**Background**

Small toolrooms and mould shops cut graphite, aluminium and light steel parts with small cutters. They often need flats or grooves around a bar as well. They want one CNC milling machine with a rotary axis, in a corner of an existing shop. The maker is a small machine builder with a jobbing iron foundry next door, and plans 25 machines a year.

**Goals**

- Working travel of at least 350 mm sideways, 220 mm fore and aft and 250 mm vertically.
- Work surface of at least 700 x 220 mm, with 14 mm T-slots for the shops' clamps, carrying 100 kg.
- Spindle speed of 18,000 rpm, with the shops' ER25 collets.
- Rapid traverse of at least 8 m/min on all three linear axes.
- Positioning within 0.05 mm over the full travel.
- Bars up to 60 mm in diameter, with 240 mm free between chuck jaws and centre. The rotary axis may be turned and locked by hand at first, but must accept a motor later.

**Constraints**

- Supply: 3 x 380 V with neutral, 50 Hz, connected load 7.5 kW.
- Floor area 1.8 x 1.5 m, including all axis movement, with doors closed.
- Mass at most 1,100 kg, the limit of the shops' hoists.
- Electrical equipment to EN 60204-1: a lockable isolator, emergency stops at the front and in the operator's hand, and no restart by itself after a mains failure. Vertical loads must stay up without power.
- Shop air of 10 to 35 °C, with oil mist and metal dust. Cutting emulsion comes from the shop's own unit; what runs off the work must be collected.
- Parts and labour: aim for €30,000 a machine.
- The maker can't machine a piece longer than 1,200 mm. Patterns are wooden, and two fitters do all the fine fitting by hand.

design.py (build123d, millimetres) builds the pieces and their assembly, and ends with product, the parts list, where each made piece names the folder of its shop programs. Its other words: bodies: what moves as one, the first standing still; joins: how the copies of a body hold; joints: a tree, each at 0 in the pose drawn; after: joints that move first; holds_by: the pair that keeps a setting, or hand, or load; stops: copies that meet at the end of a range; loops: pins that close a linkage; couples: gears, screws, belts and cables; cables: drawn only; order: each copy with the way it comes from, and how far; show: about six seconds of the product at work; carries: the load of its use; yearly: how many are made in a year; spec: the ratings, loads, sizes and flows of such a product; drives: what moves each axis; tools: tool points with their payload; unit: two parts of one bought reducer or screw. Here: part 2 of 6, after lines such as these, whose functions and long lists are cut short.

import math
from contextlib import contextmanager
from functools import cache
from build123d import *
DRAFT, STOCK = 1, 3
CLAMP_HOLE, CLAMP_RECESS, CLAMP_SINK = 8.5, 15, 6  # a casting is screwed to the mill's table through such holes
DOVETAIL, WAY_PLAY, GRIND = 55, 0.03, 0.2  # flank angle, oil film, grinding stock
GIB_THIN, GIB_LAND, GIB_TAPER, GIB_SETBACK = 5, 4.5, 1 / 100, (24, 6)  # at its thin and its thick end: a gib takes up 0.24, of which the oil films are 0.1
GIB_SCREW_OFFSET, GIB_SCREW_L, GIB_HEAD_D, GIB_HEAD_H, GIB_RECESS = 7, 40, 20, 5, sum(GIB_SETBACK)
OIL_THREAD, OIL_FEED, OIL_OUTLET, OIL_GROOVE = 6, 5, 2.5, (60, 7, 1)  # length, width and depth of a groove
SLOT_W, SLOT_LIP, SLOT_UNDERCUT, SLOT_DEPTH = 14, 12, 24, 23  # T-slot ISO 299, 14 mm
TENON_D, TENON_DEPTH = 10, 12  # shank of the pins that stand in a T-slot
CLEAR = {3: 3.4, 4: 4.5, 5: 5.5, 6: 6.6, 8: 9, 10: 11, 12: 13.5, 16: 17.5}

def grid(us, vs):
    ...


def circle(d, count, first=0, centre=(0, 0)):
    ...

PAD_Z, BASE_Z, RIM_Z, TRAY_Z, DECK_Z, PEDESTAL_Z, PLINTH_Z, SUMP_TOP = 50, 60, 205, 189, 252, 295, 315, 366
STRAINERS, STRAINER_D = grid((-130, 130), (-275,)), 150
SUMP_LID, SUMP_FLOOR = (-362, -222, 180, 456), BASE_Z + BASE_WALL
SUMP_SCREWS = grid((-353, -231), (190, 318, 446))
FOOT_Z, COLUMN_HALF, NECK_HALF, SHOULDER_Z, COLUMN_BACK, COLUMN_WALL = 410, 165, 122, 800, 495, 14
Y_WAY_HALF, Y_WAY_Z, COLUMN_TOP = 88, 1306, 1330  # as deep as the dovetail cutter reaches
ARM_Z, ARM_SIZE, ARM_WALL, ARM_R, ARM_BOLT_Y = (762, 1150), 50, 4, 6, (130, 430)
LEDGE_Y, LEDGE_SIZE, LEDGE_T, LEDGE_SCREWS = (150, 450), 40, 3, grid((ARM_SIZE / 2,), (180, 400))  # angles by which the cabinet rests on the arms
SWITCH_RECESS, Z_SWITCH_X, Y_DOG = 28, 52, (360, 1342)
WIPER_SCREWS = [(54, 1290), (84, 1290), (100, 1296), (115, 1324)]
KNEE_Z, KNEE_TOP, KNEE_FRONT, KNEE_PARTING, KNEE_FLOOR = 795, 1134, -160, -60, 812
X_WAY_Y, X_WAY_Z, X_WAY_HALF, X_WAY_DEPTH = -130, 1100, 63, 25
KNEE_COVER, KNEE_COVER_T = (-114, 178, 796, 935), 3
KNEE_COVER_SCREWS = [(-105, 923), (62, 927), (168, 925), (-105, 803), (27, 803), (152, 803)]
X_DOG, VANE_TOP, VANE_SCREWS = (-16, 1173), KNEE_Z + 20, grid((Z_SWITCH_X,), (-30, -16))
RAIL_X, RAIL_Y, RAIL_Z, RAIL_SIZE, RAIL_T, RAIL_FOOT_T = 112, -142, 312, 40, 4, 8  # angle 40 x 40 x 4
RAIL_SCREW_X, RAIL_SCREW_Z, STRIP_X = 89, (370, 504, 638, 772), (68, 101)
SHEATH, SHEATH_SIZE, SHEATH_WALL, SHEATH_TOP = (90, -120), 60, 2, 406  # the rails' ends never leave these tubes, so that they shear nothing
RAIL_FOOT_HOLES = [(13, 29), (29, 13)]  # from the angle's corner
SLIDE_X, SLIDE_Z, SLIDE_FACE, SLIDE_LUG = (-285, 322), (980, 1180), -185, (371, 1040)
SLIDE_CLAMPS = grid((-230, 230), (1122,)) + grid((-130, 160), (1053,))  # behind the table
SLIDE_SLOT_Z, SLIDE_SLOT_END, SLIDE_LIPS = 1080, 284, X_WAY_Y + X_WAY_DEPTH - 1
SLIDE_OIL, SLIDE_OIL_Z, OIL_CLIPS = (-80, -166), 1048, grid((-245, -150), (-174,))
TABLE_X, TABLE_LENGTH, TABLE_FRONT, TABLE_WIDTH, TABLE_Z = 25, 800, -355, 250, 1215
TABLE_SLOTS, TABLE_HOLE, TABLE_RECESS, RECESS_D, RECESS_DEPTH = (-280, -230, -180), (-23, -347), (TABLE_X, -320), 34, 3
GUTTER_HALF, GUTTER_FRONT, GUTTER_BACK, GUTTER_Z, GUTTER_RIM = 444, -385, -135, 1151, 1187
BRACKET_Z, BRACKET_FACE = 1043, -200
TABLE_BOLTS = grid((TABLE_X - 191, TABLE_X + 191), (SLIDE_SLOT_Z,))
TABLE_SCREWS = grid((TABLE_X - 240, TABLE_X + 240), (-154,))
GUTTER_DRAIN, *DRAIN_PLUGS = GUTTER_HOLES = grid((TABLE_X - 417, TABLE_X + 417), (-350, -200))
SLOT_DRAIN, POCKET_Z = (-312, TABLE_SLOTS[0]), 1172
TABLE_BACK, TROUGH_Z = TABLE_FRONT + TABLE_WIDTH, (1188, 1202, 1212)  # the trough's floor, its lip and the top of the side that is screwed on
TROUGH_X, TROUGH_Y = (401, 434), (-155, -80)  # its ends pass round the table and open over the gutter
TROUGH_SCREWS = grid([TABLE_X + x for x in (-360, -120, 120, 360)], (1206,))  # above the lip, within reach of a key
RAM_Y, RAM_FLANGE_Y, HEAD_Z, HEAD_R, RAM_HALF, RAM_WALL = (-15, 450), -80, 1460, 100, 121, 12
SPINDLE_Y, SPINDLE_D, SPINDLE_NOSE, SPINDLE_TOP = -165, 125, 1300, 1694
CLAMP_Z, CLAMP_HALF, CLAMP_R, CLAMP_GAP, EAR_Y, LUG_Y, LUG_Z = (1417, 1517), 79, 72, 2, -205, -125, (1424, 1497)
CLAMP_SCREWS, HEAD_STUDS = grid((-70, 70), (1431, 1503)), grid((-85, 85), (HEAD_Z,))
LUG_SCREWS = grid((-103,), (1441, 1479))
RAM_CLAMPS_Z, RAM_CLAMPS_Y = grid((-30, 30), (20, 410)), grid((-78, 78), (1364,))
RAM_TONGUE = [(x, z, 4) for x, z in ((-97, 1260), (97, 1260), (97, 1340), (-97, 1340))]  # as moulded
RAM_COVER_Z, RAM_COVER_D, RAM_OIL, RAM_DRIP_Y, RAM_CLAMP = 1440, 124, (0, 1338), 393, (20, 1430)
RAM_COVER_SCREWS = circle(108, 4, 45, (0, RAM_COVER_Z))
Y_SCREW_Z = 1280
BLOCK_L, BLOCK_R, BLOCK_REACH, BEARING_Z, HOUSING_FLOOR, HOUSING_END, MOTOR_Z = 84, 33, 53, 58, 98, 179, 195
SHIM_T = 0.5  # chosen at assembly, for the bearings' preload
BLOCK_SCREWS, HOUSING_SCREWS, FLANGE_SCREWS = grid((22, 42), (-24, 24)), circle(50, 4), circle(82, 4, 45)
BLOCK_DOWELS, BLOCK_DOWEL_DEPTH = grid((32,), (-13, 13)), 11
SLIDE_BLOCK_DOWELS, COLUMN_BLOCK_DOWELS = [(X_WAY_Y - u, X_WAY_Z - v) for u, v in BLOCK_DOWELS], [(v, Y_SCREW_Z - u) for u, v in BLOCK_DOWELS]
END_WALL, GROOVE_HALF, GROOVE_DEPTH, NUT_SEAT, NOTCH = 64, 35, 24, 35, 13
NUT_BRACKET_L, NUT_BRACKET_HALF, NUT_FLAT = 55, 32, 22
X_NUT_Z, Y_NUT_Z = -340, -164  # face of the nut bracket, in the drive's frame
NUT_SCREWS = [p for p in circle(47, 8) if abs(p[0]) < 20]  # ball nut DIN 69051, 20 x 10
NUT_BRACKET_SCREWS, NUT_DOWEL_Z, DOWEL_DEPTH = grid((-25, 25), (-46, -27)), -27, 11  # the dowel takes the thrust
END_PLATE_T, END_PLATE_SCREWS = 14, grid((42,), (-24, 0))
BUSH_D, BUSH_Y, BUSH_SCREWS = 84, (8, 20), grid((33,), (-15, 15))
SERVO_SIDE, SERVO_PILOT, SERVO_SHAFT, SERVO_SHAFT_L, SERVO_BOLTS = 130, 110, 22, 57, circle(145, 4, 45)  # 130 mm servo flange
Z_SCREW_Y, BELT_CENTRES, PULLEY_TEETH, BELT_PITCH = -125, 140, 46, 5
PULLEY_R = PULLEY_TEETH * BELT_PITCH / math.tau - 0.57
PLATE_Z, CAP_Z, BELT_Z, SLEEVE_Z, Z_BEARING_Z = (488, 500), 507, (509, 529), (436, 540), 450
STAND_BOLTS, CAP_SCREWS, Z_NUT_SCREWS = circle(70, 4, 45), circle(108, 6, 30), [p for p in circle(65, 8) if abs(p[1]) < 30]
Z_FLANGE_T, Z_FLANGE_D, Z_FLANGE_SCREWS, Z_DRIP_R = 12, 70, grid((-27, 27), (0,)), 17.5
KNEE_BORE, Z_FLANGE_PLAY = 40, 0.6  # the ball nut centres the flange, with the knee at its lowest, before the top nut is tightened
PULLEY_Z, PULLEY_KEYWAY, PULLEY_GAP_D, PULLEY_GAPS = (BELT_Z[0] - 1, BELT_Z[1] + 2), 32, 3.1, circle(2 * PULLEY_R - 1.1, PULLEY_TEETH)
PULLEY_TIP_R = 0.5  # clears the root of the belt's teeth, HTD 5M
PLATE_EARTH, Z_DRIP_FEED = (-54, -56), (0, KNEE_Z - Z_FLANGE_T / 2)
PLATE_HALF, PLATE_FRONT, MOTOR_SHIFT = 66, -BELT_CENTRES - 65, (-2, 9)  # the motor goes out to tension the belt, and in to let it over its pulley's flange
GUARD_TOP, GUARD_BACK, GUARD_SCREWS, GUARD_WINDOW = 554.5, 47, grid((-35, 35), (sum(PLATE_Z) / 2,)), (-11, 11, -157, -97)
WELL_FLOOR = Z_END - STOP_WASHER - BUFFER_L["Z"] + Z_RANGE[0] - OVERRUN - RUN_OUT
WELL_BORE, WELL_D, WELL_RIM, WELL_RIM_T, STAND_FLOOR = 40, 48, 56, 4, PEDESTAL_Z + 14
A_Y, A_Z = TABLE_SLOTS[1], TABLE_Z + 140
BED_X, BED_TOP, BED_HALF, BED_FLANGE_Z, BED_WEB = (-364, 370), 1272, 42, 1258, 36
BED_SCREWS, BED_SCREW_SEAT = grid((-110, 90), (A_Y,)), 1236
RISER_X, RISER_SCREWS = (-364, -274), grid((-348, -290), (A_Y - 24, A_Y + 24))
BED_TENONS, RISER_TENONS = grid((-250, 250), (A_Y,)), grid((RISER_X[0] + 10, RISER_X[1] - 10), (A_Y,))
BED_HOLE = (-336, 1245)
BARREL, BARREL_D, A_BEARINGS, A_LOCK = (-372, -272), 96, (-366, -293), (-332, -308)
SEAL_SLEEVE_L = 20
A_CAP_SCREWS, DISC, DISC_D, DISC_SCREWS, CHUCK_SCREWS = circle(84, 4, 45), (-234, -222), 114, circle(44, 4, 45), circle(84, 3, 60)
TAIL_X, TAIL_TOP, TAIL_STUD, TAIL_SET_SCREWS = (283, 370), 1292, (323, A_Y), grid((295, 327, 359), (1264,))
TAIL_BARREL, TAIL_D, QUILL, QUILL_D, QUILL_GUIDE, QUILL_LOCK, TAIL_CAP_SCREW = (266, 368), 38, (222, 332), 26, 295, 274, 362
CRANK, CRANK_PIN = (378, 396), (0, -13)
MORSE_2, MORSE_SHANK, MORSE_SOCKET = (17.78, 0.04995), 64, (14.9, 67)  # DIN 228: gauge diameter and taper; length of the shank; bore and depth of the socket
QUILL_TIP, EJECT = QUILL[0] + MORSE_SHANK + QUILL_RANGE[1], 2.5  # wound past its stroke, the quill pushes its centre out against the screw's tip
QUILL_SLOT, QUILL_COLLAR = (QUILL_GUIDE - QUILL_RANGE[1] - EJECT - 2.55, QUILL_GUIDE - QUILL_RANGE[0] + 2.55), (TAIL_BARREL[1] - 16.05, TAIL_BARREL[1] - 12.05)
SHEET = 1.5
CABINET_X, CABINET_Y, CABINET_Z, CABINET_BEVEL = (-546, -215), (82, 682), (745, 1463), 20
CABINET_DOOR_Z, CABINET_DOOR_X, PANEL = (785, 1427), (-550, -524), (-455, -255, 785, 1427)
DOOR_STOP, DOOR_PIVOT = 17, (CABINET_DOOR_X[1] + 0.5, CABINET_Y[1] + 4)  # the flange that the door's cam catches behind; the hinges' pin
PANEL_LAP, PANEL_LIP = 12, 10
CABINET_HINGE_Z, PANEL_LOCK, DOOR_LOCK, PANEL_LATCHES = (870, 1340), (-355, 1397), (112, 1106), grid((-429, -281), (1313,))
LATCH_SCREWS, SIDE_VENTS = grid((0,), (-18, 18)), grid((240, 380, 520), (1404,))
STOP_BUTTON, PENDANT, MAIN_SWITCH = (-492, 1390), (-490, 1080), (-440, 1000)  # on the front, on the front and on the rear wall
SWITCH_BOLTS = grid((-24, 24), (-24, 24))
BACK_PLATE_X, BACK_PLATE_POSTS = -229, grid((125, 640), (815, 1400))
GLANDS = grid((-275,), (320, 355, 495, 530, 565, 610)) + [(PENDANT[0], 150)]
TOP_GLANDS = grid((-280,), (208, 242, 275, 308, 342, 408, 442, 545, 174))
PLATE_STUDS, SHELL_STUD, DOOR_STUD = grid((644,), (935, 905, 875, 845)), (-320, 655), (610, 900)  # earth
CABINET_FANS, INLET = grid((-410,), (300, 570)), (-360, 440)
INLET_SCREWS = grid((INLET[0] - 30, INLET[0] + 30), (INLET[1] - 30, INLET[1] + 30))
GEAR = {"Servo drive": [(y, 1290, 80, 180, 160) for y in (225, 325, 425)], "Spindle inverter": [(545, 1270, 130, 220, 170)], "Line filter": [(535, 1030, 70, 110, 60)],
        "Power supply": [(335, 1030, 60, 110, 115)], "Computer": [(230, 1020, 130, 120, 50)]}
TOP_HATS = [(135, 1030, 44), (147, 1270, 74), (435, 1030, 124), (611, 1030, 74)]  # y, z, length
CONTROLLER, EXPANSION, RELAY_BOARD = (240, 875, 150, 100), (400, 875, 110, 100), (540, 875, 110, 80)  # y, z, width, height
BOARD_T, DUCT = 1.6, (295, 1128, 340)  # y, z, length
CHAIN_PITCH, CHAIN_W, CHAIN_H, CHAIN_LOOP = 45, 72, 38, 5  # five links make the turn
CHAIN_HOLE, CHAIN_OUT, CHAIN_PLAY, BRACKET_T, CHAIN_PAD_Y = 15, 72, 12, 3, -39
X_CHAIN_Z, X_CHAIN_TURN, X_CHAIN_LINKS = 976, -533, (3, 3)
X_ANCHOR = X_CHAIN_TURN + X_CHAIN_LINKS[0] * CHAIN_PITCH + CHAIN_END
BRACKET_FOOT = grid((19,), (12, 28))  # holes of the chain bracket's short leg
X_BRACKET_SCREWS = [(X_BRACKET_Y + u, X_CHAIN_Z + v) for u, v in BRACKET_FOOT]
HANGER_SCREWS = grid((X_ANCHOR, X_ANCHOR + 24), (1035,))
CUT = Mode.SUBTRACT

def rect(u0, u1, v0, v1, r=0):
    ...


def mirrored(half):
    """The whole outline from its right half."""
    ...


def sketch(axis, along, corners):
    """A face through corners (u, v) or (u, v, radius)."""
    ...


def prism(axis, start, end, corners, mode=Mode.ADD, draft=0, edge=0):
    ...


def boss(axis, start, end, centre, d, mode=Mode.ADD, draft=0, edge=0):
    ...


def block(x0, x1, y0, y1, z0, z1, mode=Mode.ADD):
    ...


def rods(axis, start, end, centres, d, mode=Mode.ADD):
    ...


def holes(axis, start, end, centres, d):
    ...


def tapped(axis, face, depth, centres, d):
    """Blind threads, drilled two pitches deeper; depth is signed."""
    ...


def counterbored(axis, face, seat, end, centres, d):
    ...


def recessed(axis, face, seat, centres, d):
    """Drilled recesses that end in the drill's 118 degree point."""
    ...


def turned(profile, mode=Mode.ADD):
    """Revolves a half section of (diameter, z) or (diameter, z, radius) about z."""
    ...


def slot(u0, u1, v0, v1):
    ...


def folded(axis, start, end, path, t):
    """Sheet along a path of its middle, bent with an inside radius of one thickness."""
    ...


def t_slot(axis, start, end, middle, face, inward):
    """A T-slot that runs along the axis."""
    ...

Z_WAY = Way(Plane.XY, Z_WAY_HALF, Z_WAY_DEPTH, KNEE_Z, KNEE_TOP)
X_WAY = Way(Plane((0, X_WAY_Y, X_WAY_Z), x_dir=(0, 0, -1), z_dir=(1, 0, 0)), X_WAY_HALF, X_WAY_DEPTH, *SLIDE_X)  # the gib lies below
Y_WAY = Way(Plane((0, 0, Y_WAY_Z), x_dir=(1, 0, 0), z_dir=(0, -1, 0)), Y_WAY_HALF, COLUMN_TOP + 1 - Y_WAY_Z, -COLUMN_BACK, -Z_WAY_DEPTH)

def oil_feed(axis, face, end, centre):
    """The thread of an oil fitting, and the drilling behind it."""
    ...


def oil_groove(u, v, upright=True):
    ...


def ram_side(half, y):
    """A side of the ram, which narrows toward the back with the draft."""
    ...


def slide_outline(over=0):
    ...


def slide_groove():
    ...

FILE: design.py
def make_slide():
    (x0, x1), lips = SLIDE_X, SLIDE_LIPS
    with BuildPart() as slide:
        prism("y", SLIDE_FACE, lips, slide_outline())
        block(x1, SLIDE_LUG[0] + 1, X_WAY_Y - WAY_PLAY, lips, SLIDE_Z[0], X_WAY_Z, CUT)
        slide_groove()
        X_WAY.cut_groove()
        prism("y", lips, X_WAY_Y - GROOVE_DEPTH, rect(x0 - 30, x1 - END_WALL, X_WAY_Z - GROOVE_HALF, X_WAY_Z + GROOVE_HALF, 12), CUT)
        block(x1 - END_WALL - 1, x1 + 1, X_WAY_Y - NOTCH, lips, X_WAY_Z - NOTCH, X_WAY_Z + NOTCH, CUT)
        for w, front in ((SLOT_W, 0), (SLOT_UNDERCUT, SLOT_LIP)):  # the T-slot ends short of the bearing block's screws
            prism("y", SLIDE_FACE + front, SLIDE_FACE + SLOT_DEPTH, rect(x0 - 30, SLIDE_SLOT_END + w / 2 - 1, SLIDE_SLOT_Z - w / 2, SLIDE_SLOT_Z + w / 2, w / 2 - 1), CUT)
        tapped("x", x1, -18, [(X_WAY_Y - u, X_WAY_Z - v) for u, v in BLOCK_SCREWS], 8)
        holes("x", x1, x1 - BLOCK_DOWEL_DEPTH, SLIDE_BLOCK_DOWELS, 6)
        tapped("x", x0, 14, [(X_WAY_Y - u, X_WAY_Z - v) for u, v in END_PLATE_SCREWS], 6)
        tapped("x", x0, 10, X_BRACKET_SCREWS, 5)
        tapped("z", SLIDE_Z[1], -20, TABLE_SCREWS, 10)
        tapped("y", lips, -14, [X_DOG], 6)
        oil_feed("z", SLIDE_Z[0], SLIDE_OIL_Z + 1.5, SLIDE_OIL)
        holes("y", X_WAY_Y, SLIDE_OIL[1], [(SLIDE_OIL[0], SLIDE_OIL_Z)], OIL_OUTLET)
        prism("y", X_WAY_Y, X_WAY_Y - OIL_GROOVE[2], oil_groove(SLIDE_OIL[0], SLIDE_OIL_Z, False), CUT)
        tapped("z", SLIDE_Z[0], 9, OIL_CLIPS, 4)
        holes("y", SLIDE_FACE, X_WAY_Y, SLIDE_CLAMPS, CLAMP_HOLE)
        recessed("y", SLIDE_FACE, SLIDE_FACE + CLAMP_SINK, SLIDE_CLAMPS, CLAMP_RECESS)
        recessed("y", X_WAY_Y, X_WAY_Y - GROOVE_DEPTH - CLAMP_SINK, SLIDE_CLAMPS, CLAMP_RECESS)
        holes("y", SLIDE_FACE, SLIDE_FACE + 35, [(133, 1022)], 22)
        tapped("y", SLIDE_FACE, 10, [(343, 1022)], 6)
    return slide.part


def table_rect(half, y0, y1, r=0):
    return rect(TABLE_X - half, TABLE_X + half, y0, y1, r)


@cache
def table_skin():
    back = SLIDE_FACE + 10
    with BuildPart() as table:
        prism("z", GUTTER_Z, GUTTER_RIM, table_rect(GUTTER_HALF, GUTTER_FRONT, GUTTER_BACK, 20), draft=DRAFT, edge=3)
        prism("z", GUTTER_RIM + 1, GUTTER_Z + 10, table_rect(GUTTER_HALF - 9, GUTTER_FRONT + 9, GUTTER_BACK - 9, 12), CUT, draft=4, edge=4)
        prism("z", GUTTER_Z, TABLE_Z + STOCK, table_rect(TABLE_LENGTH / 2 + 1, TABLE_FRONT - 1, TABLE_BACK + STOCK + 1, 4), draft=DRAFT)
        loft([sketch("z", GUTTER_Z, table_rect(252, BRACKET_FACE - 4, back + 2)), sketch("z", BRACKET_Z, table_rect(193, BRACKET_FACE, back))], ruled=True)
        loft([sketch("z", GUTTER_Z, table_rect(215, -335, back - 2)), sketch("z", BRACKET_Z, table_rect(142, BRACKET_FACE - 3, back - 4))], ruled=True)
    return table.part


@cache
def table_core():
    face, roof = SLIDE_FACE + STOCK, SLIDE_Z[1] + STOCK
    with BuildPart() as core:  # the room of the slide, and the hollow of the bracket
        prism("z", GUTTER_Z, roof, table_rect(345, SLIDE_FACE - 3, -40), draft=DRAFT)
        prism("z", GUTTER_Z, roof, table_rect(440, GUTTER_BACK + 1, -41), draft=DRAFT)
        prism("z", GUTTER_Z, BRACKET_Z - 15, table_rect(300, face - 3, -42), draft=DRAFT)
        prism("z", GUTTER_Z, BRACKET_Z - 16, table_rect(275, SLIDE_FACE - 20, face), CUT)
        block(TABLE_X - 260, TABLE_X + 260, SLIDE_FACE - 10, face, GUTTER_Z, roof + 1, CUT)
        block(TABLE_X - 290, TABLE_X + 290, SLIDE_FACE - 10, TABLE_FRONT + TABLE_WIDTH, SLIDE_Z[1] - STOCK, roof + 1, CUT)
        for side in (1, -1):
            with BuildPart(mode=Mode.PRIVATE) as hollow:
                prism("x", TABLE_X + side * 8, TABLE_X + side * 210, [(-170, 1068), (-205, 1068, 10), (-320, 1160, 5), (-320, 1172, 5), (-170, 1172)])
                prism("y", -330, -160, [(TABLE_X + side * x, z) for x, z in ((0, 1060), (135, 1060), (200, 1156), (200, 1180), (0, 1180))], Mode.INTERSECT)
                block(TABLE_X + side * 135, TABLE_X + side * 220, BRACKET_FACE - 4, -160, 1050, 1180, CUT)
            add(hollow.part)
            for end in (POCKET_Z, GUTTER_Z - 25):  # pockets under the table's ends
                prism("z", GUTTER_Z, end, rect(*sorted((TABLE_X + side * 226, TABLE_X + side * 388)), -343, -214, 14), draft=3, edge=4)
    return core.part


def make_table():
    with BuildPart() as table:
        add(table_skin())
        add(table_core(), mode=CUT)
        block(-400, 450, -360, -100, TABLE_Z, TABLE_Z + 10, CUT)
        block(-400, 450, TABLE_BACK, -90, SLIDE_Z[1] - 5, TABLE_Z + 10, CUT)  # seat of the rear trough
        tapped("y", TABLE_BACK, -8, TROUGH_SCREWS, 5)
        block(TABLE_X - 300, TABLE_X + 300, SLIDE_FACE, -100, BRACKET_Z - 5, SLIDE_Z[1], CUT)
        for y in TABLE_SLOTS:
            t_slot("x", TABLE_X - 403, TABLE_X + 403, y, TABLE_Z, -1)
        holes("y", SLIDE_FACE, BRACKET_FACE, TABLE_BOLTS, CLEAR[12])
        recessed("y", BRACKET_FACE - 8, BRACKET_FACE, TABLE_BOLTS, 25)  # seats of spherical washers
        counterbored("z", TABLE_Z, TABLE_Z - 14, SLIDE_Z[1], TABLE_SCREWS, 10)
        holes("z", GUTTER_Z, GUTTER_Z + 12, GUTTER_HOLES, 12)
        holes("z", POCKET_Z, TABLE_Z, [SLOT_DRAIN], 12)
        holes("z", TABLE_Z - RECESS_DEPTH, TABLE_Z, [TABLE_RECESS], RECESS_D)
        holes("z", TABLE_Z - 8, TABLE_Z, [TABLE_HOLE], 9)
    return table.part


def ram_outline(inset):
    """Sides, shoulders and the round top of the ram."""
    r = HEAD_R + 1 - inset
    return mirrored([(RAM_HALF - inset, COLUMN_TOP - 10 + 2.1 * inset, 10), (RAM_HALF - inset, 1378 - inset / 3, 20), (r + 1, 1414 - inset / 3, 30), (r + 1, HEAD_Z + r, r)])


@cache
def ram_skin():
    y0, y1 = RAM_Y
    with BuildPart() as ram:
        prism("y", y0, y1, ram_outline(0), draft=DRAFT)
        prism("y", y0, y1, RAM_TONGUE, draft=DRAFT)
        boss("y", y0, RAM_FLANGE_Y - STOCK, (0, HEAD_Z), 2 * HEAD_R + 1, draft=DRAFT)
        boss("y", y0, -46, (0, 1394), 136, draft=2, edge=4)
    return ram.part


@cache
def ram_core():
    y0, y1 = RAM_Y
    with BuildPart() as core:
        prism("y", y0, y1, RAM_TONGUE, draft=DRAFT)  # a slab that forms the bearing face
        block(-RAM_HALF, RAM_HALF, y0, y1, Y_WAY_Z - STOCK, HEAD_Z, CUT)
        prism("y", y0 + 14, y1 - 16, ram_outline(RAM_WALL), draft=DRAFT)
        boss("y", y0 + 20, RAM_FLANGE_Y - 50, (0, HEAD_Z), 74, draft=DRAFT)
        boss("y", y1 - 30, y1 + 50, (0, RAM_COVER_Z), 90, draft=DRAFT)
    return core.part


def make_ram():
    y0, y1 = RAM_Y
    with BuildPart() as ram:
        add(ram_skin())
        add(ram_core(), mode=CUT)
        block(-110, 110, RAM_FLANGE_Y - 10, RAM_FLANGE_Y, 1340, 1570, CUT)
        block(-130, 130, y0 - 1, y1 + 1, Y_WAY_Z - 20, Y_WAY_Z, CUT)
        Y_WAY.cut_tongue(-y1 - 1, -y0, 130)
        block(-BUSH_D / 2 - 2, BUSH_D / 2 + 2, y0 - 1, y1 + 1, Y_WAY_Z - 1, Y_SCREW_Z + NUT_SEAT, CUT)
        tapped("z", Y_SCREW_Z + NUT_SEAT, 14, [(v, COLUMN_BACK + Y_NUT_Z + z) for v, z in NUT_BRACKET_SCREWS], 6)
        holes("z", Y_SCREW_Z + NUT_SEAT, Y_SCREW_Z + NUT_SEAT + DOWEL_DEPTH, [(0, COLUMN_BACK + Y_NUT_Z + NUT_DOWEL_Z)], 10)
        oil_feed("y", y1, RAM_DRIP_Y - 4, RAM_OIL)  # drips on the Y screw
        holes("z", Y_WAY_Z, RAM_OIL[1], [(0, RAM_DRIP_Y)], OIL_OUTLET)
        holes("y", RAM_FLANGE_Y, RAM_FLANGE_Y + 8, [(0, HEAD_Z)], 80)
        add(Solid.make_cone(40.5, 40, 0.5, Plane((0, RAM_FLANGE_Y, HEAD_Z), z_dir=(0, 1, 0))), mode=CUT)
        tapped("y", RAM_FLANGE_Y, 22, HEAD_STUDS, 12)
        holes("z", Y_WAY_Z, HEAD_Z + HEAD_R + 1, RAM_CLAMPS_Z, CLAMP_HOLE)
        recessed("z", Y_WAY_Z, Y_SCREW_Z + NUT_SEAT + CLAMP_SINK, RAM_CLAMPS_Z, CLAMP_RECESS)
        holes("y", y0 - 1, y1, RAM_CLAMPS_Y, CLAMP_HOLE)
        tapped("y", y1, -9, RAM_COVER_SCREWS, 4)
        tapped("x", ram_side(RAM_HALF, Y_DOG[0]), -14, [Y_DOG], 6)
        tapped("x", -ram_side(HEAD_R + 2, RAM_CLAMP[0]), 8, [RAM_CLAMP], 4)
    return ram.part


# ================================================================ gibs and feed drives
def gib_of(slideway):
    length, edge = slideway.end - slideway.start - sum(GIB_SETBACK), slideway.gib_width / 2
    with BuildPart() as gib:
        prism("z", -edge, edge, [(0, 0), (length, 0), (length, GIB_THIN + length * GIB_TAPER), (0, GIB_THIN)])
        prism("x", 0, length, [(GIB_LAND, edge), (GIB_LAND + 10, edge), (GIB_LAND + 10, edge - 10)], CUT)  # the bevel lets it reach the way's shoulder all along
    return gib.part


def make_knee_gib():
    return gib_of(Z_WAY)


def make_slide_gib():
    return gib_of(X_WAY)


def make_ram_gib():
    return gib_of(Y_WAY)


def make_gib_screw():
    with BuildPart() as screw:  # its collar pushes the gib
        turned([(0, -GIB_SCREW_L), (6.4, -GIB_SCREW_L), (8, 0.8 - GIB_SCREW_L), (8, -2.5), (6.2, -2.5), (6.2, 0), (GIB_HEAD_D, 0), (GIB_HEAD_D, GIB_HEAD_H - 0.5),
                (GIB_HEAD_D - 1, GIB_HEAD_H), (0, GIB_HEAD_H)])
        block(-GIB_HEAD_D, GIB_HEAD_D, -1.25, 1.25, GIB_HEAD_H - 2, GIB_HEAD_H, CUT)
    return screw.part


def block_outline():
    return [(-BLOCK_R, -BLOCK_R, BLOCK_R), (BLOCK_REACH, -BLOCK_R, 4), (BLOCK_REACH, BLOCK_R, 4), (-BLOCK_R, BLOCK_R, BLOCK_R)]


def lead_in(d, z, inward, size=0.5):
    """Chamfers the mouth of a bore about z."""
    turned([(0, z), (d + 2 * size, z), (d, z + inward * size), (0, z + inward * size)], CUT)


def make_bearing_block():
    with BuildPart() as bearing_block:
        prism("z", 0, BLOCK_L, block_outline())
        holes("z", 0, BLOCK_L, [(0, 0)], 28)
        holes("z", BEARING_Z, BLOCK_L, [(0, 0)], 35)  # two 7202, back to back
        lead_in(35, BLOCK_L, -1)
        counterbored("z", BLOCK_L, 56, 0, BLOCK_SCREWS, 8)
        tapped("z", BLOCK_L, -13, HOUSING_SCREWS, 6)
        holes("z", 0, BLOCK_DOWEL_DEPTH, BLOCK_DOWELS, 6)
    return bearing_block.part


def make_coupling_housing():
    spigot, neck = BEARING_Z + 22 + SHIM_T, BLOCK_L + 10  # the spigot clamps the outer rings; at the end of X the neck enters the knee's trough
    with BuildPart() as housing:
        turned([(29, spigot), (33.96, spigot), (34.96, spigot + 0.5), (34.96, BLOCK_L), (2 * BLOCK_R - 1, BLOCK_L), (2 * BLOCK_R, BLOCK_L + 0.5), (2 * BLOCK_R, neck), (75, neck),
                (76, neck + 0.5), (76, 122), (100, 150), (100, HOUSING_END - 0.5), (99, HOUSING_END), (65, HOUSING_END), (64, HOUSING_END - 0.5), (64, HOUSING_FLOOR), (29, HOUSING_FLOOR)])
        holes("z", BLOCK_L, HOUSING_FLOOR, HOUSING_SCREWS, CLEAR[6])
        tapped("z", HOUSING_END, -14, FLANGE_SCREWS, 6)
        holes("x", 25, 55, [(0, 163)], 20)  # reach the coupling's two clamp screws
        holes("x", -25, -55, [(0, 118)], 16)
    return housing.part


def make_motor_flange():
    with BuildPart() as flange:
        prism("z", HOUSING_END, MOTOR_Z, rect(-SERVO_SIDE / 2, SERVO_SIDE / 2, -SERVO_SIDE / 2, SERVO_SIDE / 2, 14))
        rods("z", HOUSING_END - 3, HOUSING_END, [(0, 0)], 63.96)
        holes("z", HOUSING_END - 3, MOTOR_Z, [(0, 0)], 58)
        holes("z", MOTOR_Z - 5.5, MOTOR_Z, [(0, 0)], SERVO_PILOT + 0.04)
        lead_in(SERVO_PILOT + 0.04, MOTOR_Z, -1)
        counterbored("z", MOTOR_Z, MOTOR_Z - 12, HOUSING_END, FLANGE_SCREWS, 6)
        holes("z", HOUSING_END, MOTOR_Z, SERVO_BOLTS, 8)
    return flange.part


def make_nut_bracket():
    with BuildPart() as bracket:
        block(-NUT_SEAT, NUT_FLAT, -NUT_BRACKET_HALF, NUT_BRACKET_HALF, -NUT_BRACKET_L, 0)
        holes("z", -NUT_BRACKET_L, 0, [(0, 0)], 36)
        lead_in(36, 0, -1)
        tapped("z", 0, -14, NUT_SCREWS, 6)
        counterbored("x", NUT_FLAT, -5, -NUT_SEAT, NUT_BRACKET_SCREWS, 6)
        holes("x", -NUT_SEAT, DOWEL_DEPTH - NUT_SEAT, [(0, NUT_DOWEL_Z)], 10)
    return bracket.part


def make_end_plate():
    with BuildPart() as plate:  # floating bearing of the X screw
        prism("z", -END_PLATE_T, 0, block_outline())
        holes("z", -END_PLATE_T, 0, [(0, 0)], 32)
        lead_in(32, 0, -1)
        holes("z", -END_PLATE_T, 0, END_PLATE_SCREWS, CLEAR[6])
    return plate.part


def make_end_bush():
    t = BUSH_Y[1] - BUSH_Y[0]
    with BuildPart() as bush:  # floating bearing of the Y screw
        turned([(33, 0), (BUSH_D - 1.1, 0), (BUSH_D - 0.1, 0.5), (BUSH_D - 0.1, t - 0.5), (BUSH_D - 1.1, t), (33, t), (32, t - 0.5), (32, 0.5)])
        block(-50, -30, -50, 50, 0, t, CUT)
        holes("z", 0, t, BUSH_SCREWS, CLEAR[5])
    return bush.part


def make_nut_housing():
    z0, z1 = PEDESTAL_Z, PLATE_Z[0]
    with BuildPart() as housing:  # the well's rim pilots it, and its bolts are reached through its bore
        turned([(WELL_RIM + 1, z0), (103, z0), (104, z0 + 0.5), (104, 411), (122, 420), (122, z1 - 0.5), (121, z1), (96, z1), (95, z1 - 0.5), (95, Z_BEARING_Z), (86, Z_BEARING_Z),
                (86, STAND_FLOOR), (WELL_BORE + 2, STAND_FLOOR), (WELL_BORE + 2, z0 + WELL_RIM_T + 0.1), (WELL_RIM, z0 + WELL_RIM_T + 0.1), (WELL_RIM, z0 + 0.5)])
        holes("z", z0, STAND_FLOOR, STAND_BOLTS, CLEAR[8])
        tapped("z", z1, -15, CAP_SCREWS, 6)
    return housing.part


def make_screw_well():
    low, top, pilot, rim = WELL_FLOOR - 8, PEDESTAL_Z + WELL_RIM_T, WELL_D - 0.08, WELL_RIM - 0.05
    with BuildPart() as well:  # keeps the Z screw out of the sump and carries the knee's lower buffer
        turned([(0, low), (WELL_D - 3, low), (WELL_D - 1, low + 1), (WELL_D - 1, PEDESTAL_Z - 23), (pilot, PEDESTAL_Z - 22), (pilot, PEDESTAL_Z), (rim, PEDESTAL_Z), (rim, top - 0.5),
                (rim - 1, top), (WELL_BORE + 2, top), (WELL_BORE, top - 1), (WELL_BORE, WELL_FLOOR), (0, WELL_FLOOR)])
        holes("y", 0, WELL_D, [(0, RIM_Z + 10)], 5)  # spent oil runs over, higher than the sump can fill
    return well.part


def make_nut_pulley():
    low, (z0, z1) = Z_BEARING_Z + 36, PULLEY_Z
    with BuildPart() as pulley:  # 46 teeth HTD 5M; its neck is the spacer of the bearings' inner rings
        turned([(61, low), (66.5, low), (67.5, low + 0.5), (67.5, z0), (2 * PULLEY_R, z0), (2 * PULLEY_R, z1), (61, z1), (60.08, z1 - 0.5), (60.08, low + 0.5)])
        holes("z", z0, z1, PULLEY_GAPS, PULLEY_GAP_D)
        fillet([e for e in pulley.edges().filter_by(Axis.Z) if abs(math.hypot(e.center().X, e.center().Y) - PULLEY_R) < 0.01], PULLEY_TIP_R)
        block(0, PULLEY_KEYWAY, -3, 3, low, z1, CUT)  # key DIN 6885-3, 6 x 4
    return pulley.part


def make_nut_sleeve():
    z0, z1 = SLEEVE_Z
    head = PULLEY_Z[1]
    with BuildPart() as sleeve:
        turned([(38, z0), (57.5, z0), (60, z0 + 1.25), (60, Z_BEARING_Z - 1), (57.5, Z_BEARING_Z - 1), (57.5, Z_BEARING_Z + 2), (60, Z_BEARING_Z + 2), (60, head - 7),
                (56.5, head - 7), (56.5, head), (80, head), (80, z1 - 0.5), (79, z1), (51, z1), (50, z1 - 0.5), (50, z1 - 80), (38, z1 - 80)])
        holes("z", head, z1, Z_NUT_SCREWS, 8)
        prism("x", 27.8, 31, slot(-3, 3, 489, 507), CUT)  # key DIN 6885-3, 6 x 4
    return sleeve.part


def make_bearing_cap():
    low = Z_BEARING_Z + 36 + SHIM_T  # clamps the outer rings
    with BuildPart() as cap:
        turned([(86, low), (93.95, low), (94.95, low + 0.5), (94.95, PLATE_Z[1]), (122, PLATE_Z[1]), (122, CAP_Z - 1), (120, CAP_Z), (69, CAP_Z), (69, low + 4), (86, low + 4)])
        holes("z", PLATE_Z[1], CAP_Z, CAP_SCREWS, CLEAR[6])
    return cap.part


def motor_slot(u, v, d):
    """A hole about a point of the Z motor, drawn out by the motor's shift."""
    return slot(u - d / 2, u + d / 2, v - BELT_CENTRES + MOTOR_SHIFT[0] - d / 2, v - BELT_CENTRES + MOTOR_SHIFT[1] + d / 2)


def make_motor_plate():
    z0, z1 = PLATE_Z
    with BuildPart() as plate:
        prism("z", z0, z1, [(-PLATE_HALF, PLATE_FRONT, 3), (PLATE_HALF, PLATE_FRONT, 3), (PLATE_HALF, 62, 60), (-PLATE_HALF, 62, 60)])
        holes("z", z0, z1, [(0, 0)], 95.2)
        holes("z", z0, z1, CAP_SCREWS, CLEAR[6])
        holes("z", z0, z1, [(0, -BELT_CENTRES)], 52)
        prism("z", z0, z0 + 5.5, motor_slot(0, 0, SERVO_PILOT + 0.5), CUT)
        for u, v in SERVO_BOLTS:
            prism("z", z0, z1, motor_slot(u, v, CLEAR[8]), CUT)
        tapped("z", z0, 8, [PLATE_EARTH], 4)
        tapped("y", PLATE_FRONT, 8, GUARD_SCREWS, 4)
    return plate.part


def make_screw_flange():
    z0, z1, spigot = KNEE_Z - Z_FLANGE_T, KNEE_FLOOR - 2, KNEE_BORE - Z_FLANGE_PLAY
    with BuildPart() as flange:
        turned([(25, z0), (Z_FLANGE_D - 1, z0), (Z_FLANGE_D, z0 + 0.5), (Z_FLANGE_D, KNEE_Z), (spigot, KNEE_Z), (spigot, z1 - 0.5), (spigot - 1, z1), (25, z1), (24, z1 - 0.5), (24, z0 + 0.5)])
        block(-4, 4, 0, -15.3, z0, z1, CUT)  # key DIN 6885, 8 x 7
        oil_feed("y", Z_FLANGE_D / 2, Z_DRIP_R - OIL_OUTLET, Z_DRIP_FEED)  # drips on the Z nut
        holes("z", z0, Z_DRIP_FEED[1], [(0, Z_DRIP_R)], OIL_OUTLET)
        counterbored("z", z0, z0 + 6.5, KNEE_Z, Z_FLANGE_SCREWS, 6)
    return flange.part


# ================================================================ spindle clamp
def make_spindle_saddle():
    split = SPINDLE_Y + CLAMP_GAP / 2
    with BuildPart() as saddle:
        prism("z", *CLAMP_Z, rect(-CLAMP_HALF, CLAMP_HALF, split, RAM_FLANGE_Y))
        prism("y", LUG_Y, RAM_FLANGE_Y, mirrored([(70, CLAMP_Z[0]), (CLAMP_HALF, CLAMP_Z[0]), (CLAMP_HALF, LUG_Z[0]), (HEAD_R, LUG_Z[0]), (HEAD_R, LUG_Z[1]),
                                                  (CLAMP_HALF, LUG_Z[1]), (CLAMP_HALF, CLAMP_Z[1]), (70, CLAMP_Z[1])]))
        rods("y", RAM_FLANGE_Y, RAM_FLANGE_Y + 5, [(0, HEAD_Z)], 79.96)  # pilot in the ram
        holes("z", *CLAMP_Z, [(0, SPINDLE_Y)], SPINDLE_D)
        holes("y", split, LUG_Y, HEAD_STUDS, 28)
        holes("y", LUG_Y, RAM_FLANGE_Y, HEAD_STUDS, CLEAR[12])
        tapped("y", split, 20, CLAMP_SCREWS, 8)
        for side in (1, -1):
            tapped("x", side * HEAD_R, -side * 11, LUG_SCREWS, 6)
    return saddle.part

def make_spindle_cap():
    split = SPINDLE_Y - CLAMP_GAP / 2
    with BuildPart() as cap:
        rods("z", *CLAMP_Z, [(0, SPINDLE_Y)], 2 * CLAMP_R)
        block(-CLAMP_HALF, CLAMP_HALF, EAR_Y, split, *CLAMP_Z)
        block(-100, 100, split, 0, *CLAMP_Z, CUT)
        roots = [e for e in cap.edges().filter_by(Axis.Z) if abs(e.center().Y - EAR_Y) < 0.01 and abs(e.center().X) < CLAMP_R]
        fillet(roots, 10.5)
        holes("z", *CLAMP_Z, [(0, SPINDLE_Y)], SPINDLE_D)
        holes("y", EAR_Y, split, HEAD_STUDS, 28)
        counterbored("y", EAR_Y - 3, EAR_Y + 6, split, CLAMP_SCREWS, 8)
    return cap.part


# ================================================================ rotary axis
def make_rotary_bed():
    half = [(BED_WEB, TABLE_Z), (BED_WEB, BED_FLANGE_Z), (BED_HALF, BED_FLANGE_Z), (BED_HALF, BED_TOP)]
    with BuildPart() as bed:
        prism("x", *BED_X, [(A_Y + y, z) for y, z in mirrored(half)])
        t_slot("x", BED_X[0] - 1, BED_X[1] + 1, A_Y, BED_TOP, -1)
        counterbored("z", BED_TOP, BED_SCREW_SEAT, TABLE_Z, BED_SCREWS, 12)
        counterbored("z", TABLE_Z, TABLE_Z + 20, BED_TOP, RISER_SCREWS, 8)
        holes("z", TABLE_Z, TABLE_Z + TENON_DEPTH, BED_TENONS, TENON_D)
        holes("y", A_Y - BED_WEB, A_Y - BED_WEB + 6, [BED_HOLE], 6.6)
    return bed.part


def make_headstock_riser():
    with BuildPart() as riser:
        block(*RISER_X, A_Y - BED_HALF, A_Y + BED_HALF, BED_TOP, A_Z - 33)
        holes("x", *RISER_X, [(A_Y, A_Z)], BARREL_D)
        tapped("z", BED_TOP, 17, RISER_SCREWS, 8)
        holes("z", BED_TOP, BED_TOP + TENON_DEPTH, RISER_TENONS, TENON_D)
    return riser.part


def make_headstock_barrel():
    z0, z1 = BARREL
    left, right = A_BEARINGS[0] + 19, A_BEARINGS[1]  # two 32008, back to back
    with BuildPart() as barrel:
        turned([(69, z0), (BARREL_D - 1, z0), (BARREL_D, z0 + 0.5), (BARREL_D, z1 - 0.5), (BARREL_D - 1, z1), (69, z1), (68, z1 - 0.5), (68, right), (61, right),
                (61, left), (68, left), (68, z0 + 0.5)])
        tapped("z", z0, 10, A_CAP_SCREWS, 4)
        tapped("z", z1, -10, A_CAP_SCREWS, 4)
        holes("y", -25, -50, grid((0,), A_LOCK), 8)
    return barrel.part


def make_headstock_cap():
    with BuildPart() as cap:  # z from the barrel's end
        turned([(62, -1.5), (67.95, -1.5), (67.95, 0), (BARREL_D, 0), (BARREL_D, 5), (BARREL_D - 2, 6), (72, 6), (72, 11), (68, 13), (50, 13), (50, 8), (62, 8)])
        counterbored("z", 6, 2.5, 0, A_CAP_SCREWS, 4)
    return cap.part


def make_rotary_shaft():
    shoulder = A_BEARINGS[1] + 19
    with BuildPart() as shaft:
        turned([(0, -432), (33, -432), (36, -430.5), (36, -397), (38, -397), (40, -396), (40, -383), (37.8, -383), (37.8, -380), (40, -380), (40, shoulder), (48, shoulder),
                (48, -253), (56, -253), (58, -252), (58, DISC[0]), (29.98, DISC[0]), (29.98, DISC[0] + 5.5), (28.98, DISC[0] + 6), (0, DISC[0] + 6)])
        prism("x", 13, 20, slot(-5, 5, -429, -402), CUT)  # key DIN 6885, 10 x 8, for the motor
        tapped("z", DISC[0], -13, DISC_SCREWS, 6)
    return shaft.part


def make_seal_sleeve():
    with BuildPart() as sleeve:
        turned([(41, 0), (47, 0), (48, 0.5), (48, SEAL_SLEEVE_L - 0.5), (47, SEAL_SLEEVE_L), (41, SEAL_SLEEVE_L), (40.04, SEAL_SLEEVE_L - 0.5), (40.04, 0.5)])
    return sleeve.part


def make_brake_disc():
    z0, z1 = DISC
    with BuildPart() as disc:  # the chuck's back plate, which no brake grips: register 72, three M8 on 84 (DIN 6350, 100 mm)
        turned([(31, z0), (DISC_D - 1, z0), (DISC_D, z0 + 0.5), (DISC_D, z1 - 0.5), (DISC_D - 1, z1), (71.98, z1), (71.98, z1 + 2), (70.98, z1 + 2.5), (30, z1 + 2.5), (30, z0 + 0.5)])
        counterbored("z", z1 + 3, z1 - 4.5, z0, DISC_SCREWS, 6)
        holes("z", z0, z1, CHUCK_SCREWS, 8)
    return disc.part


def make_tailstock_saddle():
    with BuildPart() as saddle:
        block(*TAIL_X, A_Y - BED_HALF - 8, A_Y + BED_HALF + 8, BED_FLANGE_Z - 2, TAIL_TOP)
        block(*TAIL_X, A_Y - BED_HALF - 0.05, A_Y + BED_HALF + 0.05, BED_FLANGE_Z - 2, BED_TOP, CUT)
        holes("z", BED_TOP, TAIL_TOP, [TAIL_STUD], CLEAR[12])
        holes("y", A_Y - BED_HALF - 8, A_Y - BED_HALF, TAIL_SET_SCREWS, 5)
    return saddle.part


def make_tailstock_riser():
    x0, x1, top = TAIL_X[0] + 2, TAIL_X[1] - 8, TAIL_TOP + 27
    with BuildPart() as riser:
        prism("y", A_Y - 16, A_Y + 16, [(x0, TAIL_TOP), (x0 + 12, TAIL_TOP), (x0 + 12, top), (x1 - 12, top), (x1 - 12, TAIL_TOP), (x1, TAIL_TOP), (x1, A_Z - 14), (x0, A_Z - 14)])
        holes("x", x0, x1, [(A_Y, A_Z)], TAIL_D)
    return riser.part


def make_tailstock_barrel():
    z0, z1 = TAIL_BARREL
    with BuildPart() as barrel:
        turned([(QUILL_D + 1, z0), (TAIL_D - 1, z0), (TAIL_D, z0 + 0.5), (TAIL_D, z1 - 0.5), (TAIL_D - 1, z1), (QUILL_D + 1, z1), (QUILL_D, z1 - 0.5), (QUILL_D, z0 + 0.5)])
        holes("y", 0, -20, [(0, QUILL_LOCK)], 6)
        holes("x", 0, -20, [(0, QUILL_GUIDE)], 5)
        holes("x", -20, 20, [(0, TAIL_CAP_SCREW)], CLEAR[4])
    return barrel.part


def make_quill():
    z0, z1 = QUILL
    d, (gauge, taper), (bore, deep) = QUILL_D - 0.04, MORSE_2, MORSE_SOCKET
    with BuildPart() as quill:  # Morse 2 socket
        turned([(gauge, z0), (d - 1, z0), (d, z0 + 0.5), (d, z1 - 0.5), (d - 1, z1), (10, z1), (10, z1 - 20), (11, z1 - 20), (11, z0 + deep), (bore, z0 + deep), (bore, z0 + (gauge - bore) / taper)])
        prism("x", -10.5, -15, slot(-2.55, 2.55, *QUILL_SLOT), CUT)
    return quill.part


def make_quill_screw():
    z0, z1 = QUILL_COLLAR
    with BuildPart() as screw:  # M10 left-hand, so that the handwheel feeds clockwise
        turned([(0, QUILL_TIP), (8, QUILL_TIP), (10, QUILL_TIP + 1), (10, z0 - 3), (7.8, z0 - 3), (7.8, z0), (20, z0), (20, z1), (9.96, z1),
                (9.96, CRANK[1] - 2.5), (8.96, CRANK[1] - 2), (0, CRANK[1] - 2)])
        block(-6, 6, 4, 6, CRANK[0] + 3, CRANK[1], CUT)
    return screw.part


def make_tailstock_cap():
    z = TAIL_BARREL[1]
    with BuildPart() as cap:
        turned([(10, z - 12), (QUILL_D - 1.03, z - 12), (QUILL_D - 0.03, z - 11.5), (QUILL_D - 0.03, z), (TAIL_D, z), (TAIL_D, CRANK[0] - 0.6), (TAIL_D - 1, CRANK[0] - 0.1), (10, CRANK[0] - 0.1)])
        holes("x", -14, 14, [(0, TAIL_CAP_SCREW)], 4)
    return cap.part


def make_handwheel():
    z0, z1 = CRANK
    with BuildPart() as wheel:
        turned([(10, z0), (TAIL_D - 1, z0), (TAIL_D, z0 + 0.5), (TAIL_D, z1 - 9), (TAIL_D - 1.6, z1 - 9), (TAIL_D - 1.6, z1 - 7), (TAIL_D, z1 - 7), (TAIL_D, z1 - 1.5), (TAIL_D - 3, z1), (10, z1)])
        holes("z", z1 - 10, z1, [CRANK_PIN], 6)
        holes("y", 0, 20, [(0, z0 + 5.5)], 5)
    return wheel.part


LEVER_D, LEVER_RISE, LEVER_R, LEVER_ANGLE, LEVER_ARM = 6, 16, 12, 74, 42


def make_clamp_lever():
    with BuildPart() as lever:  # z up from its tip
        with BuildLine(Plane.XZ):
            stem = Line((0, 0), (0, LEVER_RISE))
            bend = JernArc(stem @ 1, stem % 1, LEVER_R, LEVER_ANGLE)
            Line(bend @ 1, bend @ 1 + bend % 1 * LEVER_ARM)
        with BuildSketch():
            Circle(LEVER_D / 2)
        sweep()
    return lever.part


# ================================================================ sheet metal
def make_wiper():
    top, low = COLUMN_TOP - 0.5, Y_WAY_Z - 0.4
    with BuildPart() as wiper:  # x and z of the machine, lying flat
        prism("z", 0, 2, [(45, 1281, 1), (119, 1281, 1), (92, top - 11, 1), (121, top - 11, 1), (121, top, 1), (Y_WAY.flank(top - Y_WAY_Z, 0.4), top), (Y_WAY.flank(-0.4, 0.4), low), (45, low, 1)])
        holes("z", 0, 2, WIPER_SCREWS, CLEAR[4])
    return wiper.part


def guard_rail(axis):
    """About the angle's corner; the strip's screws run along the axis."""
    with BuildPart() as rail:
        prism("z", RAIL_Z, KNEE_Z - RAIL_FOOT_T, [(0, 0), (RAIL_SIZE, 0), (RAIL_SIZE, RAIL_T), (RAIL_T, RAIL_T), (RAIL_T, RAIL_SIZE), (0, RAIL_SIZE)])
        holes(axis, 0, RAIL_T, grid((RAIL_X - RAIL_SCREW_X,), RAIL_SCREW_Z), 4)
    return rail.part


def make_right_rail():
    return guard_rail("x")


def make_left_rail():
    return guard_rail("y")


def make_rail_foot():
    with BuildPart() as foot:
        block(0, RAIL_SIZE, 0, RAIL_SIZE, KNEE_Z - RAIL_FOOT_T, KNEE_Z)
        holes("z", KNEE_Z - RAIL_FOOT_T, KNEE_Z, RAIL_FOOT_HOLES, CLEAR[6])
    return foot.part


def box_section(axis, start, end, size, wall, r):
    half = size / 2
    prism(axis, start, end, rect(-half, half, -half, half, r))
    prism(axis, start, end, rect(wall - half, half - wall, wall - half, half - wall, r - wall), CUT)


def make_rail_sheath():
    with BuildPart() as sheath:  # box section 60 x 60 x 2, which stands on the sump's floor
        box_section("z", SUMP_FLOOR, SHEATH_TOP, SHEATH_SIZE, SHEATH_WALL, 2 * SHEATH_WALL)
    return sheath.part


def make_belt_cover():
    h, flat = SHEET / 2, PLATE_HALF - 2 * SHEET
    side, top, front, back = PLATE_HALF - h, GUARD_TOP - h, PLATE_FRONT - h, GUARD_BACK + h
    with BuildPart() as cover:  # its sides stand on the motor plate, and it lifts off along the screw
        folded("y", PLATE_FRONT + SHEET, GUARD_BACK - SHEET, [(-side, PLATE_Z[1]), (-side, top), (side, top), (side, PLATE_Z[1])], SHEET)
        folded("x", -flat, flat, [(back, CAP_Z + 1), (back, top), (front, top), (front, PLATE_Z[0])], SHEET)
        holes("z", top - SHEET, GUARD_TOP, [(0, 0)], 83)  # round the ball nut
        prism("z", top - SHEET, GUARD_TOP, slot(*GUARD_WINDOW), CUT)
        holes("y", front - h, front + h, GUARD_SCREWS, CLEAR[4])
    return cover.part


def make_knee_cover():
    with BuildPart() as cover:  # x and z of the machine, lying flat
        prism("z", 0, KNEE_COVER_T, rect(*KNEE_COVER, 6))
        holes("z", 0, KNEE_COVER_T, KNEE_COVER_SCREWS, CLEAR[5])
    return cover.part


def make_switch_vane():
    with BuildPart() as vane:  # its slots set the gap to the Z switches
        folded("x", Z_SWITCH_X - 10, Z_SWITCH_X + 10, [(-39, KNEE_Z - 1), (SWITCH_RECESS - 20, KNEE_Z - 1), (SWITCH_RECESS - 20, VANE_TOP)], 2)
        for x, y in VANE_SCREWS:
            prism("z", KNEE_Z - 2, KNEE_Z, slot(x - CLEAR[5] / 2, x + CLEAR[5] / 2, y - 4.5, y + 4.5), CUT)
    return vane.part


def make_rail_strip():
    with BuildPart() as strip:  # x and z of the machine, lying flat
        prism("z", 0, 2, rect(*STRIP_X, RAIL_Z, KNEE_Z - 6, 1))
        holes("z", 0, 2, grid((RAIL_SCREW_X,), RAIL_SCREW_Z), CLEAR[4])
    return strip.part


def make_sump_lid():
    with BuildPart() as lid:
        prism("z", 0, 2, rect(*SUMP_LID, 6))
        holes("z", 0, 2, SUMP_SCREWS, CLEAR[5])
    return lid.part


def make_strainer():
    with BuildPart() as strainer:
        rods("z", 0, 2, [(0, 0)], STRAINER_D)
        holes("z", 0, 2, [(0, 0)] + circle(36, 6) + circle(72, 12) + circle(108, 12, 15), 4)
    return strainer.part


def make_rear_trough():
    t, (z0, lip, z1), (a, b), (mouth, back) = SHEET, TROUGH_Z, TROUGH_X, TROUGH_Y
    with BuildPart() as trough:  # flat strips, seam-welded
        prism("z", z0, lip, [(TABLE_X + x, y) for x, y in mirrored([(a, TABLE_BACK), (a, mouth), (b, mouth), (b, back)])])
        prism("z", z0 + t, lip + 1, [(TABLE_X + x, y) for x, y in mirrored([(a + t, TABLE_BACK + t), (a + t, mouth - 1), (b - t, mouth - 1), (b - t, back - t)])], CUT)
        block(TABLE_X - a, TABLE_X + a, TABLE_BACK, TABLE_BACK + t, z0, z1)
        holes("y", TABLE_BACK, TABLE_BACK + t, TROUGH_SCREWS, CLEAR[5])
    return trough.part


def make_ram_cover():
    with BuildPart() as cover:
        rods("z", 0, 2, [(0, 0)], RAM_COVER_D)
        holes("z", 0, 2, [(x, z - RAM_COVER_Z) for x, z in RAM_COVER_SCREWS], CLEAR[4])
    return cover.part


def chain_holes(u, v):
    return grid((u - CHAIN_HOLE, u + CHAIN_HOLE), (v - CHAIN_HOLE, v + CHAIN_HOLE))


def make_chain_bracket():
    t = BRACKET_T
    with BuildPart() as bracket:  # x out from the casting, y back from the chain
        folded("z", -CHAIN_W / 2, CHAIN_W / 2, [(t / 2, 28), (t / 2, t / 2), (CHAIN_OUT + 24, t / 2)], t)
        block(0, 2 * t + 1, 0, 28, 0, CHAIN_W / 2, CUT)  # half a foot, which passes over the knee at the end of the stroke
        holes("x", 0, t, [(u, -v) for u, v in BRACKET_FOOT], CLEAR[5])
        holes("y", 0, t, chain_holes(CHAIN_OUT, 0), CLEAR[5])
    return bracket.part


def make_chain_hanger():
    with BuildPart() as hanger:  # x and z of the machine, lying flat
        prism("z", 0, BRACKET_T, rect(X_ANCHOR - 24, X_ANCHOR + 34, X_CHAIN_Z - 26, HANGER_SCREWS[0][1] + 10, 4))
        holes("z", 0, BRACKET_T, HANGER_SCREWS + chain_holes(X_ANCHOR, X_CHAIN_Z), CLEAR[5])
    return hanger.part


def make_cabinet_arm():
    with BuildPart() as arm:  # box section 50 x 50 x 4
        box_section("y", CABINET_Y[0], 470, ARM_SIZE, ARM_WALL, ARM_R)
        holes("x", 0, ARM_SIZE, grid(ARM_BOLT_Y, (0,)), CLEAR[8])
        holes("x", 0, -ARM_SIZE, grid(ARM_BOLT_Y, (0,)), 14.5)  # the bolts' heads pass
        holes("z", 0, ARM_SIZE, [(x - ARM_SIZE / 2, y) for x, y in LEDGE_SCREWS], 5)
    return arm.part


def make_cabinet_ledge():
    with BuildPart() as ledge:  # angle 40 x 40 x 3, about its corner
        prism("y", *LEDGE_Y, [(0, 0), (LEDGE_SIZE, 0), (LEDGE_SIZE, LEDGE_T), (LEDGE_T, LEDGE_T), (LEDGE_T, LEDGE_SIZE), (0, LEDGE_SIZE)])
        holes("z", 0, LEDGE_T, LEDGE_SCREWS, CLEAR[6])
    return ledge.part


def vent_slots(plane, middles, count):
    """Rows of slanted slots through a sheet that lies on the plane."""
    with BuildSketch(plane, mode=Mode.PRIVATE) as vents:
        with Locations(*middles), GridLocations(10.5, 0, count, 1):
            SlotOverall(27, 3.5, rotation=48)
    extrude(vents.sketch, SHEET, mode=CUT)


def make_cabinet_shell():
    (x0, x1), (z0, z1), h = CABINET_X, CABINET_Z, SHEET / 2
    x0, x1, z0, z1, bevel = x0 + h, x1 - h, z0 + h, z1 - h, CABINET_BEVEL - 0.44
    with BuildPart() as shell:
        folded("y", CABINET_Y[0] + SHEET, CABINET_Y[1] - SHEET, [(x0, CABINET_DOOR_Z[1] + 2), (x0, z1 - bevel), (x0 + bevel, z1), (x1, z1), (x1, z0), (x0 + bevel, z0),
                                                                 (x0, z0 + bevel), (x0, CABINET_DOOR_Z[0] - 2)], SHEET)
        vent_slots(Plane.YZ.offset(x1 - h), SIDE_VENTS, 7)
        holes("x", x1 - 2, x1 + 2, BACK_PLATE_POSTS, 7.1)
        holes("z", z0 - 2, z0 + 2, GLANDS, 12.3)
        holes("z", z1 - 2, z1 + 2, TOP_GLANDS, 20.3)
        holes("z", z0 - 2, z0 + 2, [INLET], 52)
        holes("z", z0 - 2, z0 + 2, INLET_SCREWS, CLEAR[5])
        holes("z", z0 - 2, z0 + 2, [SHELL_STUD], 4)
        for x, y in CABINET_FANS:
            holes("z", z0 - 2, z0 + 2, fan_holes(x, y), CLEAR[4])
            for k in range(-5, 6):  # grille
                reach = math.sqrt(56 ** 2 - (10 * k) ** 2)
                prism("z", z0 - 2, z0 + 2, slot(x + 10 * k - 3, x + 10 * k + 3, y - reach, y + reach), CUT)
    return shell.part


def fan_holes(u, v):
    return grid((u - 52.5, u + 52.5), (v - 52.5, v + 52.5))  # 120 mm fan


def cabinet_wall():
    """The outline and the vents of both walls; x and z of the machine, lying flat."""
    (x0, x1), (z0, z1), notch = CABINET_X, CABINET_Z, CABINET_DOOR_X[1] + 1
    low, high, b = CABINET_DOOR_Z[0] - 2, CABINET_DOOR_Z[1] + 2, CABINET_BEVEL
    prism("z", 0, SHEET, [(x1, z0, 3), (x1, z1, 3), (x0 + b, z1, 3), (x0, z1 - b, 3), (x0, high), (notch, high), (notch, low), (x0, low), (x0, z0 + b, 3), (x0 + b, z0, 3)])
    vent_slots(Plane.XY, grid((-361,), (z0 + 19, z1 - 16)), 13)


def make_cabinet_front():
    notch, h, (low, high) = CABINET_DOOR_X[1] + 1, SHEET / 2, (DOOR_LOCK[1] - 40, DOOR_LOCK[1] + 40)
    with BuildPart() as wall:
        cabinet_wall()
        prism("z", 0, SHEET, rect(*PANEL, 1), CUT)
        holes("z", 0, SHEET, [STOP_BUTTON], 22.3)  # panel device, 22 mm
        block(notch, notch + 5, low - 2, high + 2, 0, SHEET, CUT)
        folded("y", low, high, [(notch + 8, h), (notch + h, h), (notch + h, SHEET - DOOR_STOP)], SHEET)
    return wall.part


def make_hatch_frame():
    x0, x1, z0, z1 = PANEL
    low, top, lap = z0 + 15, z1 + 8, PANEL_LAP
    with BuildPart() as frame:  # the hatch lies against it
        prism("z", 0, SHEET, [(x0 - lap, low, 2), (x0 + lap, low, 2), (x0 + lap, z1 - lap, 3), (x1 - lap, z1 - lap, 3), (x1 - lap, low, 2), (x1 + lap, low, 2), (x1 + lap, top, 2), (x0 - lap, top, 2)])
    return frame.part


def cabinet_hinge_screws(x):
    return [(x, z + dz) for z in CABINET_HINGE_Z for dz in (-15, 15)]


def make_cabinet_rear():
    with BuildPart() as wall:
        cabinet_wall()
        holes("z", 0, SHEET, cabinet_hinge_screws(CABINET_DOOR_X[1] + 12), CLEAR[3])
        holes("z", 0, SHEET, [MAIN_SWITCH], 13)
        holes("z", 0, SHEET, [(MAIN_SWITCH[0] + u, MAIN_SWITCH[1] + v) for u, v in SWITCH_BOLTS], CLEAR[4])
        with BuildSketch(mode=Mode.PRIVATE) as outlet:  # behind the inverter
            with Locations(*grid((-430, -320), [1180 + 14 * k for k in range(16)])):
                SlotOverall(96, 6)
        extrude(outlet.sketch, SHEET, mode=CUT)
    return wall.part


def make_cabinet_panel():
    x0, x1, z0, z1 = PANEL
    heel, h = z0 + 1.85, SHEET / 2
    with BuildPart() as panel:  # a flush hatch; its lip hooks behind the wall
        folded("x", x0 + 1, x1 - 1, [(z1 - 2, h), (heel, h), (heel - PANEL_LIP, h - PANEL_LIP)], SHEET)
        holes("z", 0, SHEET, [PANEL_LOCK], 19.3)
        for x, z in PANEL_LATCHES:
            prism("z", 0, SHEET, rect(x - 11.3, x + 11.3, z - 12.3, z + 12.3, 1), CUT)
            holes("z", 0, SHEET, [(x + u, z + v) for u, v in LATCH_SCREWS], CLEAR[3])
    return panel.part


def make_cabinet_door():
    (x0, x1), (y0, y1), h = CABINET_DOOR_X, CABINET_Y, SHEET / 2
    with BuildPart() as door:
        folded("z", *CABINET_DOOR_Z, [(x1, y0 + h), (x0 + h, y0 + h), (x0 + h, y1 - h), (x1, y1 - h)], SHEET)
        holes("x", x0, x0 + SHEET, [DOOR_LOCK], 19.3)
        holes("x", x0, x0 + SHEET, [DOOR_STUD], 4)
        holes("y", y1 - SHEET, y1, cabinet_hinge_screws(x1 - 11), CLEAR[3])
    return door.part


def ear_screws(y, z, w, h, *_):
    return [(y, z + side * (h / 2 + 7)) for side in (1, -1)]


def board_posts(y, z, w, h):
    return grid((y - w / 2 + 5, y + w / 2 - 5), (z - h / 2 + 5, z + h / 2 - 5))


DUCT_SCREWS = grid([DUCT[0] + k * (DUCT[2] / 2 - 25) for k in (-1, 0, 1)], DUCT[1:2])
TOP_HAT_SCREWS = [(y + side * (length / 2 - 10), z) for y, z, length in TOP_HATS for side in (1, -1)]
GEAR_SCREWS = [p for units in GEAR.values() for unit in units for p in ear_screws(*unit)]
BOARD_POSTS = [p for board in (CONTROLLER, EXPANSION, RELAY_BOARD) for p in board_posts(*board)]


def make_back_plate():
    with BuildPart() as plate:  # y and z of the machine, lying flat
        prism("z", 0, 2, rect(110, 655, 800, 1415, 5))
        holes("z", 0, 2, BACK_PLATE_POSTS, CLEAR[5])
        holes("z", 0, 2, GEAR_SCREWS + DUCT_SCREWS + TOP_HAT_SCREWS, 5.4)
        holes("z", 0, 2, PLATE_STUDS, 4)
        holes("z", 0, 2, BOARD_POSTS, 4.2)
    return plate.part
